We make a hand tool for cleaning the leaves of house plants: a sprung tong whose two arms end in snap-on tips, each covered by a pile sleeve. Tips that come off too easily, or not at all, are our main complaint. We need a benchtop test station that takes one tong, grips a sleeved tip, twists it, pulls it out of the handle and shows the force. We will build about ten a year for our assembly sites. This is middle-priced equipment: sound industrial parts, nothing lavish.

The tong lies open at 26 degrees. Its arms are 141 mm long, the tested one 22 mm square, on a 28 mm hub. The sleeve measures 108 x 43 x 39 mm over a blade of 90 x 24 x 12 mm. The tip's snap pin goes 15 mm into the arm. Tip and sleeve weigh under 0.1 kg.

The station stands indoors, in dry air with some pile lint. One operator loads it by hand from the front, with no door to open. An electrician must reach the controls without disturbing whatever holds the tong.

| Need | Target or limit |
|---|---|
| Pull | 100 N in normal tests, 200 N at most |
| Pull speed | 50 to 500 mm/min, adjustable |
| Tip drawn clear of the handle | at least 30 mm |
| Twist | 90 degrees, at least 0.8 N m |
| Error of the force reading | 2 N at 100 N |
| Pace | 250 tests in an eight-hour shift |
| Bench room, hoses and cord aside | 950 wide, 800 deep, 500 mm high |
| Mass | 50 kg, for two people to carry |
| Supplies | 230 V, 250 W; air at 0.5 MPa |
| Hands and moving parts | ISO 13855; an emergency stop |

**Design reasoning**

**What has to pull**

The hard case is 200 N along the tested arm at a steady speed. When the snap pin lets go, the load vanishes at once. An air cylinder would leap forward at that moment and could not hold 50 mm/min before it. I use a servo motor and a ball screw. A 100 W motor gives 0.318 N m, and on a 10 mm lead at 90 % that is 2π × 0.318 × 0.9 / 0.010 = 180 N continuous, 540 N at peak torque. So 100 N is easy, and 200 N is a short overload of 11 %. It lasts at most over the pin's 15 mm, which is 18 s at the slowest speed.

Should the slide lie under the pull line or beside it? The slide is 69 mm high with its cover, and the gripper I need has a finger guide 119 mm long. Stacked, the pull line would stand at least 69 + 60 = 129 mm above the deck, and the tong with it. Beside it, the line drops to 90 mm. The price is a yaw moment, since the line then runs 141 mm from the slide: 200 N × 0.141 m = 28 N m. I take a 42 mm wide rail with the long guide block. Over its 74.5 mm that moment is a couple of about 380 N.

The slide body, carriage, end block and motor mount are milled from 6061 aluminium and anodised; ten sets a year justify no casting or extrusion tools. Two paired angular contact bearings take the thrust at the motor end, and a deep-groove bearing floats at the other. Travel is 100 mm between rubber buffers, with an inductive sensor before each end. A cover strip keeps falling lint off the screw; its sides stay open by 19 mm, so nut and guide block have wipers.

**Keeping weight out of the reading**

A load cell bolted between carriage and gripper would carry the gripper as an overhung weight: 1.15 kg × 9.81 × 0.15 m is about 1.7 N m, on a cell that should feel only pull. So the head gets its own size 15 rail on the deck, 160 mm long. The 57 mm guide block sweeps 157 mm over the full travel. The 200 N S-beam cell is then the working link to the carriage. It sits on the pull line itself, so the pull puts no tilting moment on the head's block.

The cell's stud is caught by its hexagon head in a T-slot, which leaves the two rails free of each other sideways and in height. A spring plunger holds the head on the pulling flank, so no play lies in series with the cell. Two stop screws limit the float to 0.3 mm either way; the one for pull is set to touch at 300 N.

What remains, besides the push of the tubes and leads, is the block's own drag, which I estimate at 0.5 to 0.9 N. Non-contact seals, light preload and oil keep it low, and the controller subtracts an empty run. The cost is that these seals keep lint out less well than wipers would. That stays open: the drag must be measured again after a spell in lint, and if it has grown, the head rail needs a cover.

**A hand that closes, turns and pulls**

The jaws must open over a 39 mm sleeve and then crush the pile onto a 12 mm blade. Open, the facings stand 42 mm apart, 1.5 mm clear above and below. Gripped, I expect about 16 mm. That takes 26 mm of total stroke, so a 20 mm gripper fails and I buy the 30 mm one, of 40 mm bore. The slide advances 60 mm before gripping, and the jaws then hold 40 mm of the blade. At 250 N a finger, a 200 N pull needs friction of 200 / (2 × 250) = 0.4, a 100 N pull 0.2. Against twist, the blade's 14 mm flat resists 250 N × 14 mm = 3.5 N m.

Only two angles are needed, and air is on hand, so a rack-and-pinion air actuator turns the gripper: 1.0 N m, 180 degrees, set to 90. Its table allows only 74 N of thrust. An M4 tie screw through the hollow shaft therefore carries the pull to a thrust bearing behind the body, rated 660 N static. At 200 N the screw sees 200 / 8.8 = 23 MPa. The gripper arrives at its stops with an estimated 0.027 J; the built-in shock absorbers take 0.039 J.

**Holding the handle**

A swing clamp leaves the nest open for loading from above. It presses with 150 N; with a friction of 0.5 under its rubber and 0.3 on the nest below, that holds 150 × 0.8 = 120 N, short of 200 N. So the nest has a wedge that stands in the tong's fork and stops it positively; a sloped horn leads the fork down. Nest and end stop are milled from ABS, which will not mark the handle. Two 12 mm aluminium walls and a 10 mm plate lift them to the pull line.

**Deck, cabinet and guard**

Slide, head rail and fixture share one deck, so the pull closes in one piece. It is 716 x 496 x 9.53 mm of aluminium, 9.1 kg. In steel it would be 26.6 kg and the station over 60. The cabinet is laser-cut, bent and welded 1.5 mm steel, powder coated. Four cemented 5 mm polycarbonate panes guard the sides, rear and top. A door would guard the front best, but the brief rules it out, so a light curtain stands there. As the gripper turns, its finger guide swings out to 61 mm from the pull line, and ISO 13855 wants at least 100 mm from there to the beams. At 142 mm from the line the curtain would leave only 81 mm; it stands at 166 mm and leaves 105. It resolves 14 mm, so that the standard adds nothing for a finger between the beams. Below its bars 66 mm would be open to a hand. Two strips of the same polycarbonate, cemented between the side panes, close that: one stands behind the gauge, the other lies over the gauge's rear edge and reaches forward to the beams.

The controls sit on a steel drawer behind a cover in the rear wall, with a loop of spare cable for 400 mm of pull. It leaves its runners after about 383 mm, so it must be supported at the end. Before release, telescopic runners with end stops must replace the plain ones and carry it at full pull; they cost more and may narrow the drawer. On the right only 10 mm lies between drawer and opening, and on the left the leads cross the drawer's edge where a runner would stand, so drawer, opening and leads have to be laid out anew for them. The air valves hang outside, where their oiled exhaust cannot reach the electrics. Stop button and curtain act through a safety relay, which removes motor torque and vents the air drives. Four 4 mm tubes, the cell lead and the switch leads reach the head through a cable chain.

**Building it**

Cabinet first, then the slide as a bench unit. Dowels and diamond pins locate slide and fixture on the deck. The head runs onto its rail, the cell anchor drops over the stud, then come chain, clamp, nest and gauge. The tray goes in from below, the drawer from the rear, the guard last.

**Against the brief**

- Ten a year: met; no piece we make needs a mould or a die of its own.
- Pull: 100 N met on motor force, 180 N continuous; 200 N only as a short load. Grip on the pile at both is to be tested.
- Speed: 5 to 50 rev/min of the screw covers the range; steadiness at 5 rev/min is to be tested.
- Tip clear: met, 60 − 15 = 45 mm against 30.
- Twist: met by rating, 90 degrees and 1.0 N m against 0.8.
- Reading within 2 N: to be tested, with tubes and leads fitted. The gauge shows the force before the empty run is subtracted; a display for the corrected result must be added to the controller and is not in the model yet.
- Pace: met on machine time. Even at 50 mm/min, 72 s of pull and about 5 s of other moves leave 38 s of each 115 s for loading, reset and refilling the air, which are to be timed. An empty run takes 72 s more, so it must be made once a batch, not with each test.
- Bench room: met, about 833 wide, 706 deep with mains plug and rear tubes, 424 high, within 950 x 800 x 500.
- Mass: not shown yet; about 45 kg by estimate against 50, without the telescopic runners. A complete station must be weighed.
- Supplies: met by calculation. The 24 V loads draw 1.3 A, or 31 W; with 100 W at the motor that leaves 119 W of the 250 W for losses. The air drives are rated at the 0.5 MPa supplied.
- Access to controls: missed. The drawer brings them out through the rear wall and leaves the tong's fixture alone, but nothing carries it at full pull. The telescopic runners are not in the model yet.
- Loading by hand: met, from the front through an opening 229 mm high, with no door.
- Emergency stop: met, on the front slope; it cuts motor torque and air through the safety relay.
- ISO 13855: to be tested. The least distance is kept, 166 − 61 = 105 mm against 100, and the gap below the curtain is closed, but the stopping time needs measuring before anyone uses a station. At a hand's 2000 mm/s, 105 mm allows 105 / 2000 = 0.052 s from broken beam to standstill, which is short for air drives that must vent first. Each millisecond beyond that moves the curtain another 2 mm forward, and side panes, top pane and upper strip must grow with it.
- Cost: not costed. Parts and shop hours must be priced before release, and the buyer must be asked what middle-priced may cost.

design.py (build123d, millimetres) builds the pieces and their assembly, and ends with product, the parts list, where each made piece names the folder of its shop programs. Its other words: bodies: what moves as one, the first standing still; joins: how the copies of a body hold; joints: a tree, each at 0 in the pose drawn; stops: copies that meet at the end of a range; loops: pins that close a linkage; couples: gears, screws, belts and cables; cables: drawn only; order: each copy with the way it comes from, and how far; show: about six seconds of the product at work; along: threaded on before the wire is fixed; yearly: how many are made in a year; spec: the ratings, loads, sizes and flows of such a product; turn: leaves its place by turning; drives: what moves each axis; tools: tool points with their payload; unit: two parts of one bought reducer or screw. Part 1 of 5:

FILE: design.py
"""Benchtop test station: it grips the sleeved tip of a leaf-cleaning tong, twists it, pulls it off and reads the force."""

import math
from functools import cache

from build123d import *


# Metric screws
PITCH = {3: 0.5, 4: 0.7, 5: 0.8, 6: 1}
CLEARANCE = {3: 3.4, 4: 4.5, 5: 5.5, 6: 6.6}
LOOSE = {4: 4.8, 5: 5.8}
COUNTERBORE = {3: 6.5, 4: 8, 5: 9.5, 6: 11}
CAP_HEAD = {3: 5.5, 4: 7, 5: 8.5, 6: 10}
CAP_KEY = {3: 2.5, 4: 3, 5: 4, 6: 5}
LOW_KEY = {3: 2, 4: 2.5, 5: 3, 6: 4}
LEAD_IN = 0.4
TIGHT = {4: 3.97, 5: 4.97}  # the hole into which an m6 dowel is pressed
WELDED_FIT = {4: 5.2, 6: 7.5}  # clearance holes that take up the scatter of cutting and welding
DRILL_POINT = 0.3  # height of a 118 degree point, in diameters
COUNTERSINK = 2.24  # across an ISO 10642 head, in thread diameters
GUIDE_ROOM, GUIDE_LIP = 0.4, 3  # room behind a rail or guide block in its milled seat, and the height of the lips beside a block
# Of two pins, one is a diamond pin. It is pressed in with its lands across the line to the round dowel, and takes up 0.07 either way in their distance
DIAMOND_PLAY = 0.04  # of its head
DIAMOND_LAND, DIAMOND_WAIST = 0.25, 0.75  # in diameters

# Cabinet
WIDTH, FRONT, REAR, TOP = 750, -300, 270, 125
SLOPE, RIM, FLANGE, LEDGE_W = 40, 15, 25, 30
SHEET, BEND_R, RELIEF = 1.52, 1.5, 2
EDGE_BREAK = 0.3  # brushed onto the cut edges that a hand meets, before coating
FOOT_D, FOOT_H, TRAY_T = 40, 15, 1.9
BASE = FOOT_H + TRAY_T
SIDE = WIDTH / 2
WELL_X, WELL_FRONT, WELL_REAR = SIDE - RIM, FRONT + SLOPE + RIM, REAR - RIM
WELL_Y, WELL_DEPTH = (WELL_FRONT + WELL_REAR) / 2, WELL_REAR - WELL_FRONT
WALL_H = TOP - BASE
DECK, DECK_T, DECK_GAP = 118, 9.53, 2
LEDGE = DECK - DECK_T
FRONT_SECTION = [(SLOPE + RIM, WALL_H), (SLOPE, WALL_H), (0, WALL_H - SLOPE), (0, 0), (FLANGE, 0)]
WALL_SECTION = [(RIM, WALL_H), (0, WALL_H), (0, 0), (FLANGE, 0)]
LEDGE_SECTION = [(-SHEET, TOP - SHEET - LEDGE), (-SHEET, -SHEET), (LEDGE_W, -SHEET)]
LEDGE_SCREW_IN, SIDE_LEDGE_SCREWS, CROSS_LEDGE_SCREWS = 19, {-1: (220, -132), 1: (220, -45)}, (-215, -125)
FLANGE_NUT_IN, SIDE_NUTS, CROSS_NUTS, FOOT_YS = 15, (-90, 90), (-150, 150), (-235, 215)
HATCH_X, HATCH_W, HATCH_H, HATCH_LAP, SILL = -60, 500, 72, 16, 8
HATCH_Z = SILL + HATCH_H / 2
HATCH_SCREWS = [(x, (HATCH_H + HATCH_LAP) / 2) for x in (-210, -70, 70, 210)] + [(s * (HATCH_W + HATCH_LAP) / 2, z) for s in (-1, 1) for z in (-28, 12)]
VENT_W, VENT_L, VENT_Z, VENT_PITCH, VENTS = 4, 36, 14, 14, 34
BUTTON_X, BUTTON_PITCH, BUTTON_DOWN = 172, 48, 30
BUTTON_HOLE, STOP_HOLE, BEZEL_D, SHROUD_FLOOR = 19, 22, 22, 2
PANEL_HOLES = [BUTTON_HOLE, BUTTON_HOLE, STOP_HOLE, BUTTON_HOLE]
ROCKER_X, ROCKER_Z, ROCKER_CUT = 262, 43, (28, 22)
INLET_X, INLET_Z, INLET_CUT = -259, 36, (27.5, 20)  # IEC 60320 C14
INLET_BLADES = [(-7, -2), (0, 2), (7, -2)]  # IEC 60320 C14
FUSE_AT, FUSE_D, FUSE_L = (-262, INLET_Z), 12, 36  # booted holder for a 5 x 20 fuse; every mains terminal lies over 100 from the open holes in the deck
SHELL_EARTH_AT, DECK_EARTH_AT = (-225, 62), (-200, -197)
MAINS_CLIPS = (-150, 0, 150)

# Main slide
SLIDE_X, SLIDE_Y = -357, 137
SLIDE_L, SLIDE_W, SLIDE_H, SLIDE_FLOOR, SLIDE_WALL = 282, 82, 44, 9, 8
CHANNEL = SLIDE_W - 2 * SLIDE_WALL
GROOVE_H, GROOVE_W, GROOVE_DEPTH = 33, 3, 1.5
BLOCK_H, COVER_T, COVER_R, END_T, WALL_GAP = 63, 6, 4, 13, 0.5
SCREW_H, SCREW_D, LEAD, JOURNAL_D = 39, 12, 10, 8
BEARING_D, BEARING_W, INNER_RING_D = 22, 7, 12.5  # sizes 608 and 708
MOUNT_L, BEARING_WALL, MOTOR_WALL, COUPLING_ROOM = 62, 17, 8, 24
MOUNT_AT, COUPLING_FLOOR = SLIDE_L - MOUNT_L, SCREW_H - 13
CAP_T, CAP_W, CAP_H, LOCKNUT_L, COUPLING_L = 4, 39, 32, 8, 25
BEARING_PROUD = 0.5  # the cap bears on the outer rings, not on the mount
SPACER_D, SPACER_BORE, SPACER_L = 12, 8.1, 4
CAP_SCREWS = [(y, z) for y in (-14, 14) for z in (-10.5, 10.5)]
MOTOR_W, MOTOR_L, MOTOR_PILOT, MOTOR_CIRCLE, MOTOR_SHAFT_L = 40, 68, 30, 46, 25  # 40 mm servo flange
NUT_D, NUT_L, NUT_FLANGE_D, NUT_FLANGE_T, NUT_CIRCLE = 24, 30, 41, 6, 33  # 12 x 10 ball nut
MAIN_RAIL_AT, MAIN_RAIL_L, MAIN_RAIL_W, MAIN_RAIL_H, MAIN_GUIDE_H = 22, 190, 42, 9.5, 16  # size 15, wide
MAIN_RAIL_HOLES = [(15 + 40 * k, y) for k in range(5) for y in (-11.5, 11.5)]
MAIN_RAIL_Z = SLIDE_FLOOR - 1  # the floor of its seat
MAIN_BLOCK_AT, MAIN_BLOCK_L, MAIN_BLOCK_W = -9.5, 74.5, 60  # the long block, for the pull 141 to one side
MAIN_BLOCK_HOLES = [(x, y) for x in (-17.5, 17.5) for y in (-22.5, 22.5)]
SLIDE_FEET = [(x, s * (SLIDE_W - SLIDE_WALL) / 2) for x in (41, 161, 251) for s in (-1, 1)]
SLIDE_DOWELS = [(x, -(SLIDE_W - SLIDE_WALL) / 2) for x in (56, 236)]
END_SCREWS = [(END_T / 2, y) for y in (-22, 22)]
MOUNT_SCREWS = [(x, y) for x in (12, 50) for y in (-24.5, 24.5)]
MOUNT_DOWELS = [(31, y) for y in (-24.5, 24.5)]
BLOCK_SCREW_SUNK = 5.5
COVER_SCREW_IN, COVER_SCREW_Y = 6.5, 33
BUFFER_Y, BUFFER_H, BUFFER_L, POST_L = 25, 54, 8, 25
# The home sensor switches between the loading position and its buffers, 3 behind the one and 2 before the other; the far one 7 before its buffers
LIMIT_SCREWS, LIMIT_H, LIMIT_PEG = (58, 205), 25, 12  # the sensors see a steel flag across 1
STROKE = (-5, 95)

# Carriage
CARRIAGE_X, CARRIAGE_L, CORE_W, CORE_LEFT = -268, 56, 64, -38
WING_UNDER, WING_NECK, WING_TOP, WING_IN, WING_OUT = 46, 61, 71, 42.5, 53.5
WING_Y = (WING_IN + WING_OUT) / 2
WING_SCREWS = [(x, y) for x in (-17, 17) for y in (-WING_Y, WING_Y)]
WING_DOWELS = [(0, -WING_Y), (0, WING_Y)]
FLAG_Y, FLAG_W, FLAG_SCREWS = 47.5, 12, [(-8.5, 0), (8.5, 0)]
PLATE_T, PLATE_LEFT, PLATE_NOSE, PLATE_RIGHT, PLATE_NOTCH = 10, -25, 55, 86, 20
PLATE_TOP = DECK + WING_TOP + PLATE_T
ANCHOR_X, ANCHOR_L, ANCHOR_W, ANCHOR_H = -233, 40, 50, 20
ANCHOR_SCREWS = [(x, y) for x in (-8, 5) for y in (-17, 17)]
ANCHOR_DOWELS = [(-14, -8), (-14, 8)]
STUD_X, T_SLOT_W, T_SLOT_L, SLIT_W, STUD_HEAD = -224.5, 6, 19, 7, 4  # for the head of an ISO 4017 M6
PULL_FLANK = STUD_X + T_SLOT_W / 2
PLUNGER_L, PLUNGER_BALL, PLUNGER_OUT, PLUNGER_SUNK = 14, 3.5, 0.5, 11  # its ball is pressed in by half of its 1 mm stroke

# Head, along the pull line
PULL_Y, PULL_H = -4, 90
PULL_Z = DECK + PULL_H
SLIT_H = PULL_Z - PLATE_TOP + 6
RAIL_X, RAIL_L, RAIL_W, RAIL_H, RAIL_SUNK, GUIDE_H = -213, 160, 15, 12.5, 1, 24  # EG15 rail and block
RAIL_HOLES = [(20 + 60 * k, 0) for k in range(3)]
GUIDE_X, GUIDE_W = -180, 34
GUIDE_HOLES = [(x, y) for x in (-13, 13) for y in (-13, 13)]
GUIDE_TOP = DECK - RAIL_SUNK + GUIDE_H
SADDLE_LEFT, SADDLE_RIGHT, SADDLE_W, SADDLE_H, SADDLE_FOOT_W, SADDLE_FOOT_H = -19, 34, 96, 41, 40, 15
LUG_X, LUG_T, LUG_YS, LUG_H, LUG_SCREW_YS = -219, 12, (14, 61), 21, (31, 54)
PUSH_STOP_Y, PULL_STOP_Y, OVERLOAD_Z, OVERLOAD_SCREW_L = 21, 41, 176, 35
# The cell gives 0.3 at 300 N, and no play lies in series with it. The pull stop is set to touch with 300 N on the jaws, the push stop with a feeler
FLOAT = 0.3
UPRIGHT_X, UPRIGHT_T, UPRIGHT_W = -179, 16, 92
UPRIGHT_DOWN = PULL_Z - GUIDE_TOP - SADDLE_H
UPRIGHT_SCREW_Y, UPRIGHT_DOWEL_Y = 38, 24
CELL_L, CELL_H, CELL_T = 29, 30, 12
ROTARY_X, ROTARY_T, ROTARY_L, ROTARY_H = UPRIGHT_X + UPRIGHT_T, 34, 92, 50
ROTARY_SCREW_Y, ROTARY_PILOT, ROTARY_PILOT_H = 30, 20, 2
RACK_AT, RACK_Z, RACK_D, RACK_L, PINION_D = 13, 12.5, 15, 52, 13
TWIST, TWIST_SET, RACK_RATIO = 180, 90, math.radians(7)  # whole turn, turn as set, and mm of rack a degree
ABSORBER_D, ABSORBER_OUT = 8, 31  # two M8 x 1 shock absorbers stop the gripper at the ends of its turn, and are screwed in to set them
ROTARY_GROOVES, ROTARY_PORTS, ROTARY_PORT_Y = (6, 19), (8, 25), 41.5
TABLE_D, TABLE_T, TABLE_CIRCLE, TABLE_PILOT = 45, 7, 32, 20
TABLE_DOWEL = [(TABLE_CIRCLE / 2, 0)]
# The table's own bearing allows 74 N of thrust. A tie screw through its hollow shaft takes the pull to a thrust bearing behind the body;
# it is drawn up until the table's end play is gone, and a set screw locks it
SHAFT_BORE, TIE_L, THRUST_D, THRUST_H, TIE_POCKET = 5, 55, 10, 4, 10.5
ADAPTER_X, ADAPTER_T = ROTARY_X + ROTARY_T + TABLE_T, 12
GRIPPER_X, GRIPPER_L, GRIPPER_W, GRIPPER_H = ADAPTER_X + ADAPTER_T, 83, 48, 72
SHOULDER_Z, RIDGE_W, RIDGE_GROOVE_Y = 29, 24, 8.5
GRIPPER_SCREWS = [(y, z) for y in (-6, 6) for z in (-30, 30)]
GRIPPER_DOWELS = [(-18, -24), (18, 24)]
GRIPPER_PORTS = [(15, 0, GRIPPER_H / 2), (38, -18.5, SHOULDER_Z)]
WAY_T, WAY_W, WAY_L = 14, 28, 119
FINGER_END, FINGER_W, FINGER_IN, FINGER_T, JAW_STROKE = 139, 18, 30, 12, 15  # size 40 finger cylinder: 60 open, 30 shut
WEDGE_PIN = (62, 22)
JAW_SCREWS = (-25.5, -9)
SHANK_L, SHANK_W, SHANK_T, JAW_LIP = 35, 28, 10, 1.5
# The facings open to 42 round the 39 sleeve, whose round nose leads in, and can shut to 12; they meet the blade in its crushed pile at about 16
PADDLE_L, PADDLE_W, PADDLE_T = 48, 40, 7
CHEEK_FOOT, CHEEK_OUT, CHEEK_H, CHEEK_R = 14, 25, 21, 7  # one cheek on each paddle, the upper in front and the lower behind, so that they never meet
RUBBER, RUBBER_R = 2, 2
SWITCH_W, SWITCH_L = 4, 24  # a reed switch senses at its middle
GRIPPER_GROOVES, GRIPPER_GROOVE_DEPTH = (10, -16), 3
GRIPPER_MAGNET, RACK_MAGNET = 14, 33  # where the pistons' magnets stand at rest

# Cable chain, 15 x 30 inside
CHAIN_X, CHAIN_Y, CHAIN_PITCH, CHAIN_W, CHAIN_H, CHAIN_SKIN = -108, 214, 25, 38, 20, 2
CHAIN_BEND, CHAIN_RUN, CHAIN_FOLD, CHAIN_SAG, CHAIN_END_Z = (0, 0, 26, 57, 88, 119, 148, 168), 5, 38, 2, 205
CHAIN_SCREWS = [(15, -7), (15, 7)]
BRACKET_XS, BRACKET_LAP, BRACKET_T = (-16, 9), 20, 5
BRACKET_SCREWS = [(-10, -10), (3, -10)]
CLIP_X, CLIP_Y = -262, 150

# Fixture
RISER_X, RISER_Y, RISER_L, RISER_DEPTH, RISER_T, RISER_H = 276.5, -5, 145, 170, 12, 56
WINDOW_L, WINDOW_H, WINDOW_R = 110, 27, 8
RISER_TOP_SCREWS, RISER_FOOT_SCREWS, RISER_DOWELS = (-24, 24), (-64, 64), (-40, 40)
RISER_WALL_YS = (-(RISER_DEPTH - RISER_T) / 2, (RISER_DEPTH - RISER_T) / 2)
NEST_PLATE_T, NEST_T = 10, 10
NEST_Z = DECK + RISER_H + NEST_PLATE_T
NEST_L, NEST_FRONT, NEST_REAR, NEST_NOTCH = 139, -78, 29, 8
NEST_SCREWS = [(-50, -52), (12, -29), (22, 22), (56, 22)]
NEST_DOWELS = [(-28, -60), (-20, 22)]
CRADLE_L, CRADLE_WALL, CRADLE_H = 82, 6, 25
HORN_L, HORN_H, HORN_SLOPE = 16, 32, 15  # it leads the fork in from 5 aside
STOP_BLOCK_L, STOP_BLOCK_W, STOP_BLOCK_H = 46, 92, 19
STOP_BLOCK_SCREWS = [(-15, 11), (-15, 23)]
CLAMP_X, CLAMP_Y, CLAMP_ANGLE = 243, 47, -113
CLAMP_W, CLAMP_H, CLAMP_BOSS, ROD_D, ROD_FLATS = 40, 86, 8, 14, 10
CLAMP_RESERVE, CLAMP_STRAIGHT, CLAMP_LIFT, CLAMP_SWING = 4, 8, 22, 90  # the bar meets the handle 4 before the stroke ends
CLAMP_FEET = [(x, y) for x in (-14, 14) for y in (-14, 14)]
CLAMP_PORTS = (78, 14)
CLAMP_GROOVES, CLAMP_MAGNET = (-7, 0), 29
ARM_W, ARM_H, ARM_BACK, ARM_L, ARM_KEY = 16, 14, 10, 45, 3
BAR_FROM, BAR_TO, BAR_H, BAR_SCREW, BAR_DOWEL = 14, 92, 10, 34, 21

# Test piece
SLEEVE_X, SLEEVE_L, SLEEVE_W, SLEEVE_H, COLLAR_L = 187, 108, 43, 39, 5
TONG_END, TONG_OPEN, TONG_ARM_L, TONG_ARM, HUB_D, HUB_CAP = (329, -14), 26, 141, 22, 28, 5
TIP_L, TIP_W, TIP_H, CRUSHED_PILE = 90, 24, 12, 2  # the blade that carries the sleeve
TIP_PIVOT = [(10, 0), (10, 12), (11, 13), (11, 14), (10, 15)]  # a split snap pin, on which the tip turns and by which it pulls out
LEG_ROOT, LEG_W, LEG_GAP = 1, 7, 2  # the pin's two legs, which bend inward as the barbs pass
GRIP_AT, SQUEEZE = 60, FINGER_IN - PADDLE_T - RUBBER - TIP_H / 2 - CRUSHED_PILE  # the jaws then hold 40 of the blade
BAR_Z, CRADLE_SEAT = PULL_Z + TONG_ARM / 2 + RUBBER, PULL_Z - TONG_ARM / 2 - NEST_Z

# Gauge
GAUGE_PLATE_X, GAUGE_Y, GAUGE_PLATE_L, GAUGE_PLATE_W, GAUGE_PLATE_T = -186, -197, 184, 78, 8
GAUGE_PLATE_SCREWS = [(x, y) for x in (-86, 86) for y in (-33, 33)]
GAUGE_X, GAUGE_L, GAUGE_W, GAUGE_GRIP_W, GAUGE_H = -197, 164, 65, 57, 34
GAUGE_SCREWS = [(x, y) for x in (-45, 45) for y in (-15, 15)]
DISPLAY_X, DISPLAY_L, DISPLAY_W, KEYS_X = 30, 57, 44, -25
LAMP_XS, LAMP_YS = (-8, 0), (-23.5, -18.5)

# Guard and light curtain
PANE, GUARD_H, GUARD_FRONT, ROOF_FRONT, GUARD_W = 5, 287, -185, -154, 744
GUSSET, GUSSET_W, GUSSET_T, GUSSET_HOLE = 40, 35, 4, 24
GUSSETS = [(s, y) for s in (-1, 1) for y in (-24, 203)]
CURTAIN_Y, CURTAIN_Z, CURTAIN_W, CURTAIN_L, CURTAIN_RIB, CURTAIN_CAP = -170, 184, 29, 230, 3, 8  # the beams stand 105 before the gripper's guide as it turns
LOW_PANE_Y, SHELF_Z = -144, CURTAIN_Z - PANE - 1  # two strips close the 66 between deck and bars
CURTAIN_SCREWS = (30, 180)
CURTAIN_X = WELL_X - CURTAIN_RIB - CURTAIN_W / 2  # sender and receiver stand plumb and face each other

# Cable holes in the deck: x, y, diameter
GAUGE_HOLE, SPARE_HOLE = (-319, -196, 21), (-77, -187, 12)
CURTAIN_HOLES = [(s * 336, CURTAIN_Y, 14) for s in (-1, 1)]
GROMMET_HOLE, RISER_HOLE = 40, (285, -15, 20)
CHAIN_HOLE, MOTOR_HOLE, CLAMP_HOLE = (-165, CHAIN_Y, GROMMET_HOLE), (-47, 163, GROMMET_HOLE), (295, 125, GROMMET_HOLE)

# Air unit
AIR_X, AIR_Y, AIR_Z, OILER_AT = 398, -183, 88, 48
AIR_SCREWS = [(-25, 22), (25, 22)]

# The valves hang outside the cabinet, so that no oiled exhaust reaches the electrics
VALVE_Z, DUMP_Y, DUMP_T, DUMP_L, DUMP_COIL_L, DUMP_COIL_Z, FITTING_L = 68, 50, 30, 60, 32, -21, 16
DUMP_SCREWS = [(-20, -20), (20, -20)]
COIL_ENTRY, COIL_ENTRY_D = (136, VALVE_Z + DUMP_COIL_Z), 16
MANIFOLD_X, MANIFOLD_SCREWS, VALVE_PITCH = 312, [(-38, 0), (38, 0)], 20
TUBE_ENTRY, TUBE_ENTRY_D = (232, VALVE_Z + 8), 32

# The controls lie on a drawer, which pulls out 400 through the rear wall with its cables still plugged in
DRAWER_X, DRAWER_W, DRAWER_L, DRAWER_Z, DRAWER_LIP, DRAWER_BEND_R = 10, 340, 410, 29, 25, 2
DRAWER_TOP = DRAWER_Z + TRAY_T
DRAWER_SECTION = [(-DRAWER_L, 0), (0, 0), (0, DRAWER_LIP)]
DRAWER_SCREWS = [(-120, 15), (120, 15)]
RUNNER_Y, RUNNER_L, RUNNER_W, RUNNER_H, RUNNER_SCREWS = 53, 380, 20, 19, (-120, 120)
RUNNER_GROOVE_W, RUNNER_GROOVE_DEPTH, RUNNER_PLAY = 2.5, 4, 0.5
RUNNER_XS = [DRAWER_X + s * (DRAWER_W / 2 + RUNNER_PLAY + RUNNER_W / 2 - RUNNER_GROOVE_DEPTH) for s in (-1, 1)]
SOCKET_AT, SOCKET_W, SOCKET_L, SOCKET_H, HOOD_H, SOCKET_SCREWS = (-280, SLIDE_Y), 40, 90, 30, 42, [(0, -52), (0, 52)]  # under the deck
LOOP_Y = -130  # the bend of the drawer's spare cable
DIN_Y, DIN_L, DIN_H, DIN_SCREWS = 150, 328, 7.5, (-157, 157)  # EN 60715 top-hat rail
DUCT_YS, DUCT_L, DUCT_W, DUCT_H, DUCT_PITCH, DUCT_SCREWS = (65, 232), 310, 40, 40, 15, (-120, 120)
CONVERTER_X, RELAY_X, CONTROLLER_X, TERMINALS_X, FILTER_X = -132.5, -100, -11, 93.5, 147
SUPPLY_AT, SUPPLY_SCREWS = (98, -88), [(-40, -30), (40, -30), (-40, 30), (40, 30)]
DRIVE_AT, DRIVE_SCREWS = (-70, -50), [(x, y) for x in (-74, 74) for y in (-50, 50)]
BOARD_AT, BOARD_L, BOARD_W, BOARD_T, STANDOFF_L = (103, -1), 120, 70, 1.6, 12
BOARD_HOLE_D, BOARD_SUPPLY_Y, BOARD_INPUT_Y, BOARD_CHANNELS = 3.2, -15, 8, (-28, -16, -4, 18, 30, 42)
BOARD_HOLES = [(x, y) for x in (-55, 55) for y in (-30, 30)] + [(7, 17)]
DRAWER_EARTH_AT = (-60, -125)
EARTH_AT = (-215, -225)

UP, DOWN, RIGHT, LEFT, BACK, FORE = (0, 0, 1), (0, 0, -1), (1, 0, 0), (-1, 0, 0), (0, 1, 0), (0, -1, 0)
ORIGIN = [(0, 0, 0)]
CUT = Mode.SUBTRACT


# ---------------------------------------------------------------- features


def about(size, middle=0):
    return middle - size / 2, middle + size / 2


def guide_seat(width):
    """Across the seat of a rail or guide block: it is pushed against the front shoulder while its screws are tightened, and has room behind."""
    return -width / 2, width / 2 + GUIDE_ROOM


def on_z(z, points, dx=0, dy=0):
    return [(x + dx, y + dy, z) for x, y in points]


def on_x(x, points, dz=0):
    return [(x, y, z + dz) for y, z in points]


def on_circle(d, angles):
    return [(d / 2 * math.cos(math.radians(a)), d / 2 * math.sin(math.radians(a))) for a in angles]


def facing(points, way):
    return [Plane(p, z_dir=way).location for p in points]


def pin_pairs(points, way):
    """Places for pins, two by two, with x along the line between each two."""
    return [Plane(p, x_dir=Vector(b) - Vector(a), z_dir=way).location for a, b in zip(points[::2], points[1::2]) for p in (a, b)]


def block(xs, ys, zs, mode=Mode.ADD, radius=0, along=Axis.Z):
    """A pad or pocket between limits, with the edges along one axis rounded."""
    (x0, x1), (y0, y1), (z0, z1) = sorted(xs), sorted(ys), sorted(zs)
    solid = Solid.make_box(x1 - x0, y1 - y0, z1 - z0, Plane((x0, y0, z0)))
    add(solid.fillet(radius, solid.edges().filter_by(along)) if radius else solid, mode=mode)


def turned(steps, points=ORIGIN, way=UP, mode=Mode.ADD):
    """A revolved feature through (diameter, distance) steps, from each point along way."""
    outline = [(d / 2, 0, z) for d, z in steps]
    outline += [(0, 0, z) for d, z in (steps[-1], steps[0]) if d]
    solid = Solid.revolve(Face(Wire.make_polygon(outline)), 360, Axis.Z)
    with Locations(*facing(points, way)):
        add(solid, mode=mode)


def boss(d, length, points=ORIGIN, way=UP):
    turned([(d, 0), (d, length)], points, way)


def hexagon(flats, length, point=(0, 0, 0), way=UP, mode=Mode.ADD):
    with BuildSketch(Plane(point, z_dir=way)) as sketch:
        RegularPolygon(flats / 2, 6, major_radius=False)
    extrude(sketch.sketch, length, dir=way, mode=mode)


def drilled(d, depth, points=ORIGIN, way=UP):
    turned([(d, 0), (d, depth)], points, way, CUT)


def tapped(m, depth, points, way):
    """A blind thread, its core hole three pitches deeper."""
    core, floor = m - PITCH[m], depth + 3 * PITCH[m]
    turned([(m, 0), (m, depth), (core, depth), (core, floor), (0, floor + DRILL_POINT * core)], points, way, CUT)


def counterbored(m, through, points, way, sunk=None):
    sunk = sunk or m + 0.5
    turned([(COUNTERBORE[m], 0), (COUNTERBORE[m], sunk), (CLEARANCE[m], sunk), (CLEARANCE[m], through)], points, way, CUT)


def countersunk(m, through, points, way):
    turned([(COUNTERSINK * m, 0), (CLEARANCE[m], (COUNTERSINK * m - CLEARANCE[m]) / 2), (CLEARANCE[m], through)], points, way, CUT)


def seat(d, depth, points, way):
    """A bore with a lead-in."""
    turned([(d + 2 * LEAD_IN, 0), (d, LEAD_IN), (d, depth)], points, way, CUT)


def dowelled(d, depth, points, way):
    """A blind reamed dowel hole, its pilot hole a little deeper."""
    pilot = round(d - 0.2, 1)
    turned([(d + 2 * LEAD_IN, 0), (d, LEAD_IN), (d, depth), (pilot, depth), (pilot, depth + 1), (0, depth + 1 + DRILL_POINT * pilot)], points, way, CUT)


def bent_section(plane, outside, thickness=SHEET, radii=None):
    """The section of a bent strip. Its outside runs anticlockwise through the corners given; a bend the other way has a negative inner radius."""
    radii = radii or [BEND_R] * (len(outside) - 2)
    with BuildSketch(plane) as sketch:
        with BuildLine():
            FilletPolyline(*outside, radius=[r + thickness if r > 0 else -r for r in radii])
            inside = inset(outside, thickness)
            FilletPolyline(*inside, radius=[r if r > 0 else thickness - r for r in radii])
            Line(outside[0], inside[0])
            Line(outside[-1], inside[-1])
        make_face()
    return sketch.sketch


def break_edges(sheet):
    """Both sides of the cut edges drawn so far. Holes for clinch nuts and snap-in parts are not brushed: these grip by a sharp edge."""
    across = [e for e in sheet.edges().filter_by(GeomType.LINE) if abs(e.length - SHEET) < 0.001]
    cuts = [f for f in sheet.faces() if any(e in across for e in f.edges())]
    chamfer([e for f in cuts for e in f.edges() if e not in across], EDGE_BREAK)


def inset(corners, distance):
    """The corners of an open polyline, moved to its left."""
    normals = [(Vector(b) - Vector(a)).normalized().rotate(Axis.Z, 90) for a, b in zip(corners, corners[1:])]
    pairs = zip(normals[:1] + normals, normals + normals[-1:])
    return [tuple(Vector(p) + (a + b) * (distance / (1 + a.dot(b))))[:2] for p, (a, b) in zip(corners, pairs)]


MOTOR_SCREWS = on_circle(MOTOR_CIRCLE, (45, 135, 225, 315))
NUT_SCREWS = on_circle(NUT_CIRCLE, (30, 150, 210, 330))
TABLE_SCREWS = on_circle(TABLE_CIRCLE, (45, 135, 225, 315))
SLOPE_NORMAL = Vector(0, -1, 1).normalized()
BUTTON_SEATS = [Vector(BUTTON_X + k * BUTTON_PITCH, SLOPE, WALL_H) + Vector(0, -1, -1).normalized() * BUTTON_DOWN for k in range(len(PANEL_HOLES))]
DECK_SCREWS = [(s * (WELL_X - LEDGE_SCREW_IN), WELL_Y + s * y) for s in (-1, 1) for y in SIDE_LEDGE_SCREWS[s]]
DECK_SCREWS += [(-s * x, WELL_Y + s * (WELL_DEPTH / 2 - LEDGE_SCREW_IN)) for s in (-1, 1) for x in CROSS_LEDGE_SCREWS]
TRAY_SCREWS = [(s * (SIDE - FLANGE_NUT_IN), y) for s in (-1, 1) for y in SIDE_NUTS]
TRAY_SCREWS += [(x, y) for y in (FRONT + FLANGE_NUT_IN, REAR - FLANGE_NUT_IN) for x in CROSS_NUTS]
FEET = [(s * (SIDE - FLANGE_NUT_IN), y) for s in (-1, 1) for y in FOOT_YS]
RISER_FEET = [(RISER_X + x, RISER_Y + y) for y in RISER_WALL_YS for x in RISER_FOOT_SCREWS]
RISER_PINS = [(x, y) for y in RISER_WALL_YS for x in RISER_DOWELS]
NEST_PLATE_SCREWS = [(x, y) for y in RISER_WALL_YS for x in RISER_TOP_SCREWS]
GUSSET_FEET = [(s * (WELL_X - GUSSET_HOLE), y) for s, y in GUSSETS]
CLINCH = {4: (5.4, 7.9, 2), 6: (8.7, 11, 4)}  # shank, body, height


def chain_pins():
    """The chain's pins (x, z) from the fixed end on, and the heading of each link."""
    crest = DECK + CHAIN_H / 2 + sum(CHAIN_PITCH * math.sin(math.radians(a)) for a in CHAIN_BEND)
    headings = [*CHAIN_BEND, *[180 + math.degrees(math.asin((crest - CHAIN_END_Z) / (CHAIN_RUN * CHAIN_PITCH)))] * CHAIN_RUN]
    pins = [(CHAIN_X, DECK + CHAIN_H / 2)]
    for dx, dz in on_circle(2 * CHAIN_PITCH, headings):
        pins.append((pins[-1][0] + dx, pins[-1][1] + dz))
    return pins, headings


CHAIN_PINS, CHAIN_HEADINGS = chain_pins()
BRACKET_X = round(CHAIN_PINS[-1][0] - CHAIN_SCREWS[0][0])
CHAIN_PINS = [(x + BRACKET_X + CHAIN_SCREWS[0][0] - CHAIN_PINS[-1][0], z) for x, z in CHAIN_PINS]


# ---------------------------------------------------------------- cabinet


def make_front_panel(brushed=True):
    with BuildPart() as panel:
        extrude(bent_section(Plane.YZ, FRONT_SECTION), SIDE, both=True)
        if brushed:
            break_edges(panel)
        for point, d in zip(BUTTON_SEATS, PANEL_HOLES):
            drilled(d + 0.2, SHEET, [point], -SLOPE_NORMAL)
        for x, z, (w, h) in ((ROCKER_X, ROCKER_Z, ROCKER_CUT), (INLET_X, INLET_Z, INLET_CUT)):
            block(about(w, x), (0, SHEET), about(h, z - BASE), CUT)
        drilled(CLINCH[4][0], SHEET, [(x, FLANGE_NUT_IN, 0) for x in CROSS_NUTS])
    return panel.part


def make_rear_panel(brushed=True):
    with BuildPart() as panel:
        extrude(bent_section(Plane.YZ, WALL_SECTION), SIDE, both=True)
        block(about(HATCH_W, -HATCH_X), (0, SHEET), about(HATCH_H, HATCH_Z), CUT, 4, Axis.Y)  # opening for the drawer and its plug
        if brushed:
            break_edges(panel)
        drilled(CLINCH[4][0], SHEET, [(x - HATCH_X, 0, HATCH_Z + z) for x, z in HATCH_SCREWS], BACK)
        drilled(CLINCH[4][0], SHEET, [(-MANIFOLD_X, 0, VALVE_Z + z - BASE) for z, _ in MANIFOLD_SCREWS], BACK)
        drilled(TUBE_ENTRY_D, SHEET, [(-TUBE_ENTRY[0], 0, TUBE_ENTRY[1] - BASE)], BACK)
        drilled(CLINCH[4][0], SHEET, [(x, FLANGE_NUT_IN, 0) for x in CROSS_NUTS])
    return panel.part


def side_panel():
    """The wall fits inside the front and rear panels; its rim and flange lie between theirs."""
    bend = SHEET + BEND_R
    spans = ((WELL_FRONT, WELL_REAR), (FRONT + FLANGE, REAR - FLANGE))
    with BuildPart() as panel:
        with BuildSketch(Plane.YZ) as wall:
            nose = [(FRONT + y, z) for y, z in inset(FRONT_SECTION, SHEET)[1:4]]
            Polygon(*nose, (REAR - SHEET, SHEET), (REAR - SHEET, WALL_H - SHEET), align=None)
            fillet(wall.vertices(), 2)
        extrude(amount=SHEET)
        for (y0, y1), zs in zip(spans, ((WALL_H - bend - 1, WALL_H), (0, bend + 1))):
            block((0, SHEET), (y0 - RELIEF, y1 + RELIEF), zs, CUT)
        for (y0, y1), section in zip(spans, (WALL_SECTION[:2] + [(0, WALL_H / 2)], [(0, WALL_H / 2)] + WALL_SECTION[2:])):
            extrude(bent_section(Plane.XZ.offset(-y0), section), y1 - y0, dir=BACK)
        drilled(CLINCH[4][0], SHEET, [(FLANGE_NUT_IN, y, 0) for y in SIDE_NUTS])
        drilled(CLINCH[6][0], SHEET, [(FLANGE_NUT_IN, y, 0) for y in FOOT_YS])
    return panel.part


def make_left_panel():
    wall = side_panel()
    with BuildPart() as panel:
        add(wall)
        drilled(FUSE_D + 0.3, SHEET, on_x(0, [FUSE_AT], -BASE), RIGHT)
        drilled(4, SHEET, on_x(0, [SHELL_EARTH_AT], -BASE), RIGHT)  # M4 clinch stud
    return panel.part


def make_right_panel():
    wall = side_panel()
    with BuildPart() as panel:
        mirror(wall, Plane.YZ)
        drilled(CLINCH[4][0], SHEET, [(0, AIR_Y + y, AIR_Z + z - BASE) for y, z in AIR_SCREWS], LEFT)
        drilled(CLINCH[4][0], SHEET, [(0, DUMP_Y + y, VALVE_Z + z - BASE) for y, z in DUMP_SCREWS], LEFT)
        drilled(COIL_ENTRY_D, SHEET, on_x(0, [COIL_ENTRY], -BASE), LEFT)
    return panel.part


def make_side_ledge():
    with BuildPart() as ledge:
        extrude(bent_section(Plane.YZ, LEDGE_SECTION), WELL_DEPTH / 2, both=True)
        drilled(WELDED_FIT[6], SHEET, [(x, LEDGE_SCREW_IN, 0) for x in {*SIDE_LEDGE_SCREWS[-1], *SIDE_LEDGE_SCREWS[1]}], DOWN)
        drilled(14, SHEET, [(RISER_Y + y - WELL_Y, WELL_X - RISER_X - RISER_FOOT_SCREWS[1], 0) for y in RISER_WALL_YS], DOWN)  # for the riser's screw heads
        for s in (-1, 1):  # way for the light curtain's cable
            block(about(24, s * (WELL_Y - CURTAIN_Y)), (12, LEDGE_W + 5), (-SHEET, 0), CUT, 4)
    return ledge.part


def make_cross_ledge():
    with BuildPart() as ledge:
        extrude(bent_section(Plane.YZ, LEDGE_SECTION), WELL_X - LEDGE_W, both=True)
        block(about(2 * WELL_X), (-SHEET, 0), (BEND_R + 2, LEDGE_SECTION[0][1]))
        drilled(WELDED_FIT[6], SHEET, [(x, LEDGE_SCREW_IN, 0) for x in CROSS_LEDGE_SCREWS], DOWN)
        block(about(GROMMET_HOLE + 6, -CHAIN_HOLE[0]), (17, LEDGE_W + 5), (-SHEET, 0), CUT, 4)  # clears the chain's grommet
    return ledge.part


COVER_DRAWER_SCREWS = [(HATCH_X - DRAWER_X - x, DRAWER_Z + z - BASE - HATCH_Z) for x, z in DRAWER_SCREWS]


def make_service_cover(brushed=True):
    with BuildPart() as cover:
        block(about(HATCH_W + 2 * HATCH_LAP), (2 - HATCH_Z, HATCH_H / 2 + HATCH_LAP), (0, SHEET), radius=4)
        with BuildSketch():
            with Locations((0, VENT_Z)), GridLocations(VENT_PITCH, 1, VENTS, 1):
                SlotOverall(VENT_L, VENT_W, rotation=90)
        extrude(amount=SHEET, mode=CUT)
        if brushed:
            break_edges(cover)
        drilled(CLEARANCE[4], SHEET, on_z(0, HATCH_SCREWS))
        drilled(WELDED_FIT[4], SHEET, on_z(0, COVER_DRAWER_SCREWS))
    return cover.part


TRAY_NUTS = [(x, RUNNER_Y + y) for x in RUNNER_XS for y in RUNNER_SCREWS]
DRAWER_NUTS = {
    "rail": [(DRAWER_X + x, DIN_Y) for x in DIN_SCREWS],
    "duct": [(DRAWER_X + x, y) for y in DUCT_YS for x in DUCT_SCREWS],
    "drive": [(DRIVE_AT[0] + x, DRIVE_AT[1] + y) for x, y in DRIVE_SCREWS],
}


def make_tray():
    with BuildPart() as tray:
        block(about(WIDTH - 6), (FRONT + 3, REAR - 3), (0, TRAY_T), radius=4)
        drilled(WELDED_FIT[4], TRAY_T, on_z(0, TRAY_SCREWS))
        drilled(WELDED_FIT[6], TRAY_T, on_z(0, FEET))
        drilled(CLINCH[4][0], TRAY_T, on_z(0, TRAY_NUTS))
        drilled(4, TRAY_T, on_z(0, [EARTH_AT]))  # M4 clinch stud
    return tray.part


def make_drawer():
    """y = 0 is the back of its lip, by which it is pulled and screwed to the service cover."""
    shift = (-DRAWER_X, -REAR)
    with BuildPart() as drawer:
        extrude(bent_section(Plane.YZ, DRAWER_SECTION, TRAY_T, [DRAWER_BEND_R]), DRAWER_W / 2, both=True)
        chamfer(drawer.edges().filter_by(Axis.Z).group_by(Axis.Y)[0], 3)
        drilled(CLINCH[4][0], TRAY_T, [(x, 0, z) for x, z in DRAWER_SCREWS], FORE)
        drilled(CLINCH[4][0], TRAY_T, on_z(0, sum(DRAWER_NUTS.values(), []), *shift))
        drilled(CLEARANCE[3], TRAY_T, on_z(0, [(SUPPLY_AT[0] + x, SUPPLY_AT[1] + y) for x, y in SUPPLY_SCREWS], *shift))
        drilled(4.2, TRAY_T, on_z(0, [(BOARD_AT[0] + x, BOARD_AT[1] + y) for x, y in BOARD_HOLES], *shift))  # M3 clinch standoffs
        drilled(4, TRAY_T, on_z(0, [DRAWER_EARTH_AT], *shift))  # M4 clinch stud
    return drawer.part


def make_drawer_runner():
    """Grooved on both sides, so that it serves left and right."""
    floor = DRAWER_Z - BASE
    with BuildPart() as runner:
        block(about(RUNNER_L), about(RUNNER_W), (0, RUNNER_H))
        for s in (-1, 1):
            block(about(RUNNER_L), about(2 * RUNNER_GROOVE_DEPTH, s * RUNNER_W / 2), (floor, floor + RUNNER_GROOVE_W), CUT)
        counterbored(4, RUNNER_H, [(x, 0, RUNNER_H) for x in RUNNER_SCREWS], DOWN)
    return runner.part


def make_deck():
    """Its top is z = 0. What stands on it is screwed from below, but for the rail, gauge, chain and gussets."""
    with BuildPart() as deck:
        block(about(2 * (WELL_X - DECK_GAP)), about(WELL_DEPTH - 2 * DECK_GAP, WELL_Y), (-DECK_T, 0), radius=3)
        block((RAIL_X - 6, RAIL_X + RAIL_L + 6), about(RAIL_W + 0.1, PULL_Y), (-RAIL_SUNK, 0), CUT, 5)
        for x, y, d in (GAUGE_HOLE, SPARE_HOLE, *CURTAIN_HOLES):
            seat(d, DECK_T, [(x, y, 0)], DOWN)
        for x, y, d in (CHAIN_HOLE, MOTOR_HOLE, CLAMP_HOLE, RISER_HOLE):  # for grommets
            drilled(d, DECK_T, [(x, y, 0)], DOWN)
        drilled(CLEARANCE[5], DECK_T, on_z(0, SLIDE_FEET, SLIDE_X, SLIDE_Y) + on_z(0, CLAMP_FEET, CLAMP_X, CLAMP_Y), DOWN)
        drilled(CLEARANCE[6], DECK_T, on_z(0, RISER_FEET), DOWN)
        seat(TIGHT[4], DECK_T, on_z(0, SLIDE_DOWELS, SLIDE_X, SLIDE_Y) + on_z(0, RISER_PINS, RISER_X, RISER_Y), DOWN)
        # Threads, tapped through
        drilled(6, DECK_T, on_z(0, DECK_SCREWS), DOWN)
        drilled(5, DECK_T, on_z(0, GUSSET_FEET), DOWN)
        drilled(4, DECK_T, on_z(0, SOCKET_SCREWS, *SOCKET_AT), DOWN)
        drilled(4, DECK_T, on_z(0, RAIL_HOLES, RAIL_X, PULL_Y) + on_z(0, GAUGE_PLATE_SCREWS, GAUGE_PLATE_X, GAUGE_Y) + on_z(0, [DECK_EARTH_AT]), DOWN)
        drilled(3, DECK_T, [(CHAIN_PINS[0][0] - x, CHAIN_Y + y, 0) for x, y in CHAIN_SCREWS], DOWN)
    return deck.part


# ---------------------------------------------------------------- main slide


def make_slide_body():
    with BuildPart() as body:
        block((0, SLIDE_L), about(SLIDE_W), (0, SLIDE_H))
        block((0, SLIDE_L), about(CHANNEL), (SLIDE_FLOOR, SLIDE_H), CUT)
        block((MAIN_RAIL_AT - 7.5, MAIN_RAIL_AT + MAIN_RAIL_L + 7.5), guide_seat(MAIN_RAIL_W), (MAIN_RAIL_Z, SLIDE_FLOOR), CUT, 7)
        for s in (-1, 1):
            block((0, SLIDE_L), about(2 * GROOVE_DEPTH, s * SLIDE_W / 2), about(GROOVE_W, GROOVE_H), CUT)
        drilled(4, SLIDE_FLOOR, on_z(0, MAIN_RAIL_HOLES, MAIN_RAIL_AT))  # M4
        tapped(5, 12, on_z(0, SLIDE_FEET), UP)
        dowelled(4, 8, on_z(0, SLIDE_DOWELS), UP)
        counterbored(4, SLIDE_FLOOR, on_z(0, END_SCREWS) + on_z(0, MOUNT_SCREWS, MOUNT_AT), UP, BLOCK_SCREW_SUNK)
        seat(TIGHT[5], SLIDE_FLOOR, on_z(0, MOUNT_DOWELS, MOUNT_AT), UP)
        drilled(3, SLIDE_WALL, [(x, SLIDE_W / 2, LIMIT_H) for x in LIMIT_SCREWS], FORE)  # M3
        drilled(2.5, SLIDE_WALL, [(x, SLIDE_W / 2, LIMIT_H + LIMIT_PEG) for x in LIMIT_SCREWS], FORE)
    return body.part


def channel_block(length):
    """A block that stands in the channel and reaches over its walls up to the cover."""
    block((0, length), about(CHANNEL - 0.2), (SLIDE_FLOOR, BLOCK_H))
    block((0, length), about(SLIDE_W), (SLIDE_H + WALL_GAP, BLOCK_H))


def make_end_block():
    with BuildPart() as end:
        channel_block(END_T)
        seat(BEARING_D, 11, [(END_T, 0, SCREW_H)], LEFT)  # the bearing floats in it
        drilled(4, END_T, [(0, s * BUFFER_Y, BUFFER_H) for s in (-1, 1)], RIGHT)  # M4
        tapped(4, 10, on_z(SLIDE_FLOOR, END_SCREWS), UP)
        tapped(3, 7, [(COVER_SCREW_IN, s * COVER_SCREW_Y, BLOCK_H) for s in (-1, 1)], DOWN)
    return end.part


def make_motor_mount():
    """Bearing seat and motor pilot are bored from opposite ends; the bellows coupling takes up their offset."""
    with BuildPart() as mount:
        channel_block(MOUNT_L)
        block((BEARING_WALL, MOUNT_L - MOTOR_WALL), about(COUPLING_ROOM), (COUPLING_FLOOR, BLOCK_H), CUT, 7)
        seat(BEARING_D, 2 * BEARING_W - BEARING_PROUD, [(0, 0, SCREW_H)], RIGHT)
        drilled(18, BEARING_WALL + 5, [(0, 0, SCREW_H)], RIGHT)
        seat(MOTOR_PILOT, 4, [(MOUNT_L, 0, SCREW_H)], LEFT)
        drilled(22, MOTOR_WALL + 7, [(MOUNT_L, 0, SCREW_H)], LEFT)
        tapped(3, 7, on_x(0, CAP_SCREWS, SCREW_H), RIGHT)
        tapped(4, 9, [(0, s * BUFFER_Y, BUFFER_H) for s in (-1, 1)], RIGHT)
        tapped(4, 9, on_x(MOUNT_L, MOTOR_SCREWS, SCREW_H), LEFT)
        tapped(4, 10, on_z(SLIDE_FLOOR, MOUNT_SCREWS), UP)
        dowelled(5, 8, on_z(SLIDE_FLOOR, MOUNT_DOWELS), UP)
        tapped(3, 7, [(MOUNT_L - COVER_SCREW_IN, s * COVER_SCREW_Y, BLOCK_H) for s in (-1, 1)], DOWN)
    return mount.part


def make_bearing_cap():
    with BuildPart() as cap:
        block((-CAP_T, 0), about(CAP_W), about(CAP_H), radius=4, along=Axis.X)
        drilled(18, CAP_T, way=LEFT)
        countersunk(3, CAP_T, on_x(-CAP_T, CAP_SCREWS), RIGHT)
    return cap.part


COVER_SCREWS = [(x, s * COVER_SCREW_Y) for x in (COVER_SCREW_IN, SLIDE_L - COVER_SCREW_IN) for s in (-1, 1)]


def make_slide_cover():
    with BuildPart() as cover:
        block((0, SLIDE_L), about(SLIDE_W), (0, COVER_T))
        fillet(cover.edges().filter_by(Axis.X).group_by(Axis.Z)[-1], COVER_R)
        countersunk(3, COVER_T, on_z(COVER_T, COVER_SCREWS), DOWN)
    return cover.part


CORE_UNDER, CORE_SCREW_GRIP = MAIN_RAIL_Z + MAIN_GUIDE_H, 26

def make_carriage():
    """The nut housing, with two wings that come out under the cover and rise beside it."""
    with BuildPart() as carriage:
        xs = about(CARRIAGE_L)
        block((CORE_LEFT, xs[1]), about(CORE_W), (CORE_UNDER - GUIDE_LIP, WING_NECK))
        block((CORE_LEFT, xs[1]), guide_seat(MAIN_BLOCK_W), (CORE_UNDER - GUIDE_LIP, CORE_UNDER), CUT)
        block(xs, about(2 * WING_OUT), (WING_UNDER, WING_TOP))
        block(xs, about(2 * WING_IN), (WING_NECK, WING_TOP), CUT)
        fillet(carriage.edges().filter_by(Axis.Z).group_by(Axis.X)[1].filter_by_position(Axis.Y, *about(CORE_W + 1)), 7)
        seat(NUT_D + 0.4, NUT_L - NUT_FLANGE_T + 2, [(CORE_LEFT, 0, SCREW_H)], RIGHT)  # the nut finds the screw's axis before its flange is tightened
        drilled(SCREW_D + 2, xs[1] - CORE_LEFT, [(CORE_LEFT, 0, SCREW_H)], RIGHT)
        tapped(4, 9, on_x(CORE_LEFT, NUT_SCREWS, SCREW_H), RIGHT)
        counterbored(4, WING_NECK - CORE_UNDER, on_z(WING_NECK, MAIN_BLOCK_HOLES, MAIN_BLOCK_AT), DOWN, WING_NECK - CORE_UNDER - CORE_SCREW_GRIP)
        tapped(5, 12, on_z(WING_TOP, WING_SCREWS), DOWN)
        dowelled(TIGHT[4], 8, on_z(WING_TOP, WING_DOWELS), DOWN)
        tapped(3, 8, on_z(WING_UNDER, FLAG_SCREWS, 0, FLAG_Y), UP)
    return carriage.part


def make_limit_flag():
    with BuildPart() as flag:
        block(about(CARRIAGE_L), about(FLAG_W), (0, SHEET), radius=1)
        drilled(CLEARANCE[3], SHEET, on_z(0, FLAG_SCREWS))
    return flag.part


PLATE_PULL = PULL_Y - SLIDE_Y
CLIP_SCREWS = [(-21, 0), (21, 0)]


def make_carriage_plate():
    front = PLATE_PULL - ANCHOR_W / 2
    anchor = (ANCHOR_X - CARRIAGE_X, PLATE_PULL)
    with BuildPart() as plate:
        block((PLATE_LEFT, PLATE_RIGHT), (front, WING_OUT), (0, PLATE_T))
        block((PLATE_NOSE, PLATE_RIGHT + 10), (front - 10, PLATE_PULL + PLATE_NOTCH), (0, PLATE_T), CUT, 7)
        counterbored(5, PLATE_T, on_z(PLATE_T, WING_SCREWS), DOWN)
        seat(4, PLATE_T, on_z(PLATE_T, WING_DOWELS), DOWN)
        seat(TIGHT[4], PLATE_T, on_z(PLATE_T, ANCHOR_DOWELS, *anchor), DOWN)
        drilled(4, PLATE_T, on_z(0, ANCHOR_SCREWS, *anchor) + on_z(0, BRACKET_SCREWS, BRACKET_X - CARRIAGE_X, WING_OUT))  # M4
        drilled(3, PLATE_T, on_z(0, CLIP_SCREWS, CLIP_X - CARRIAGE_X, CLIP_Y - SLIDE_Y))  # M3
        drilled(5, PLATE_T, [(LUG_X - CARRIAGE_X, PLATE_PULL + y, 0) for y in LUG_SCREW_YS])  # M5
    return plate.part


BRACKET_SHELF = CHAIN_END_Z - CHAIN_H / 2 - PLATE_TOP
BRACKET_REACH = CHAIN_Y - SLIDE_Y - WING_OUT


def make_chain_bracket():
    with BuildPart() as bracket:
        block(BRACKET_XS, (-BRACKET_LAP, 4), (0, BRACKET_T))
        block(BRACKET_XS, (0, 4), (BRACKET_SHELF, 0))
        block(BRACKET_XS, (0, BRACKET_REACH + CHAIN_W / 2), (BRACKET_SHELF - 6, BRACKET_SHELF))
        drilled(CLEARANCE[4], BRACKET_T, on_z(0, BRACKET_SCREWS))
        drilled(3, 6, [(0, BRACKET_REACH + y, BRACKET_SHELF) for _, y in CHAIN_SCREWS], DOWN)  # M3
    return bracket.part


def make_overload_lug():
    """It hangs under the carriage plate. The push stop is screwed through it; the pull stop passes it freely and catches by its head."""
    z = OVERLOAD_Z - DECK - WING_TOP
    with BuildPart() as lug:
        block(about(LUG_T), LUG_YS, (-LUG_H, 0))
        counterbored(5, LUG_H, [(0, y, -LUG_H) for y in LUG_SCREW_YS], UP)
        drilled(5, LUG_T, [(-LUG_T / 2, PUSH_STOP_Y, z)], RIGHT)  # M5
        drilled(6.5, LUG_T, [(-LUG_T / 2, PULL_STOP_Y, z)], RIGHT)
    return lug.part


def make_cell_anchor():
    """Its T-slot is set down over the head of the cell's stud: it passes on the pull, and leaves the two rails free of each other.
    A spring plunger keeps the head on the pulling flank."""
    head = STUD_X - ANCHOR_X
    with BuildPart() as anchor:
        block(about(ANCHOR_L), about(ANCHOR_W), (0, ANCHOR_H))
        with BuildSketch():
            with Locations((head, 0)):
                SlotOverall(T_SLOT_L, T_SLOT_W, rotation=90)
                Rectangle(ANCHOR_L, SLIT_W, align=(Align.MIN, Align.CENTER))
        extrude(amount=SLIT_H, mode=CUT)
        counterbored(4, ANCHOR_H, on_z(ANCHOR_H, ANCHOR_SCREWS), DOWN)
        dowelled(4, 8, on_z(0, ANCHOR_DOWELS), UP)
        turned([(CLEARANCE[6], 0), (CLEARANCE[6], PLUNGER_SUNK), (6, PLUNGER_SUNK), (6, head + ANCHOR_L / 2)], [(-ANCHOR_L / 2, 0, PULL_Z - PLATE_TOP)], RIGHT, CUT)  # M6
    return anchor.part


# ---------------------------------------------------------------- head

SADDLE_SCREW_GRIP, UPRIGHT_AT = 25, UPRIGHT_X + UPRIGHT_T / 2 - GUIDE_X
UPRIGHT_SCREW_SUNK = 11


def make_head_saddle():
    with BuildPart() as saddle:
        block((SADDLE_LEFT, SADDLE_RIGHT), about(SADDLE_W), (SADDLE_FOOT_H, SADDLE_H))
        block((SADDLE_LEFT, -SADDLE_LEFT), about(SADDLE_FOOT_W), (-GUIDE_LIP, SADDLE_FOOT_H))
        block((SADDLE_LEFT, -SADDLE_LEFT), guide_seat(GUIDE_W), (-GUIDE_LIP, 0), CUT)  # the front lip squares it to the guide block
        counterbored(4, SADDLE_H, on_z(SADDLE_H, GUIDE_HOLES), DOWN, SADDLE_H - SADDLE_SCREW_GRIP)
        counterbored(5, SADDLE_H - SADDLE_FOOT_H, [(UPRIGHT_AT, s * UPRIGHT_SCREW_Y, SADDLE_FOOT_H) for s in (-1, 1)], UP, UPRIGHT_SCREW_SUNK)
        dowelled(TIGHT[4], 8, [(UPRIGHT_AT, s * UPRIGHT_DOWEL_Y, SADDLE_H) for s in (-1, 1)], DOWN)
        tapped(5, 12, [(SADDLE_LEFT, PULL_STOP_Y, OVERLOAD_Z - GUIDE_TOP)], RIGHT)
    return saddle.part


def make_head_upright():
    with BuildPart() as upright:
        block((0, UPRIGHT_T), about(UPRIGHT_W), (-UPRIGHT_DOWN, ROTARY_H / 2))
        seat(ROTARY_PILOT, TIE_POCKET, [(UPRIGHT_T, 0, 0)], LEFT)
        countersunk(6, UPRIGHT_T - TIE_POCKET, [(UPRIGHT_T - TIE_POCKET, 0, 0)], LEFT)
        counterbored(6, UPRIGHT_T, [(0, s * ROTARY_SCREW_Y, 0) for s in (-1, 1)], RIGHT)
        tapped(5, 12, [(UPRIGHT_T / 2, s * UPRIGHT_SCREW_Y, -UPRIGHT_DOWN) for s in (-1, 1)], UP)
        dowelled(4, 9, [(UPRIGHT_T / 2, s * UPRIGHT_DOWEL_Y, -UPRIGHT_DOWN) for s in (-1, 1)], UP)
    return upright.part


def make_gripper_adapter():
    pilot = TABLE_PILOT - 0.04
    with BuildPart() as adapter:
        block((0, ADAPTER_T), about(GRIPPER_W), about(GRIPPER_H), radius=2, along=Axis.X)
        turned([(pilot, 0), (pilot, 2.5 - LEAD_IN), (pilot - 2 * LEAD_IN, 2.5)], way=LEFT)
        counterbored(5, ADAPTER_T, on_x(ADAPTER_T, TABLE_SCREWS), LEFT)
        counterbored(5, ADAPTER_T, on_x(0, GRIPPER_SCREWS), RIGHT)
        dowelled(TIGHT[4], 8, on_x(ADAPTER_T, GRIPPER_DOWELS), LEFT)
        dowelled(TIGHT[4], 6.5, on_x(0, TABLE_DOWEL), RIGHT)
        drilled(4, ADAPTER_T + 2.5, [(ADAPTER_T, 0, 0)], LEFT)  # M4, for the tie screw
    return adapter.part


PADDLE_FACE = [(CHEEK_OUT, 0), (CHEEK_OUT, CHEEK_H), (CHEEK_FOOT, PADDLE_T), (CHEEK_OUT - PADDLE_W, PADDLE_T), (CHEEK_OUT - PADDLE_W, 0)]
JAW_WRAP, JAW_WRAP_RADII = inset(PADDLE_FACE, -RUBBER), [RUBBER_R, RUBBER - CHEEK_R, RUBBER_R]
BAR_WRAP, BAR_WRAP_RADII = inset([(ARM_W / 2, -BAR_H), (ARM_W / 2, 0), (-ARM_W / 2, 0), (-ARM_W / 2, -BAR_H)], -RUBBER), [RUBBER_R] * 2
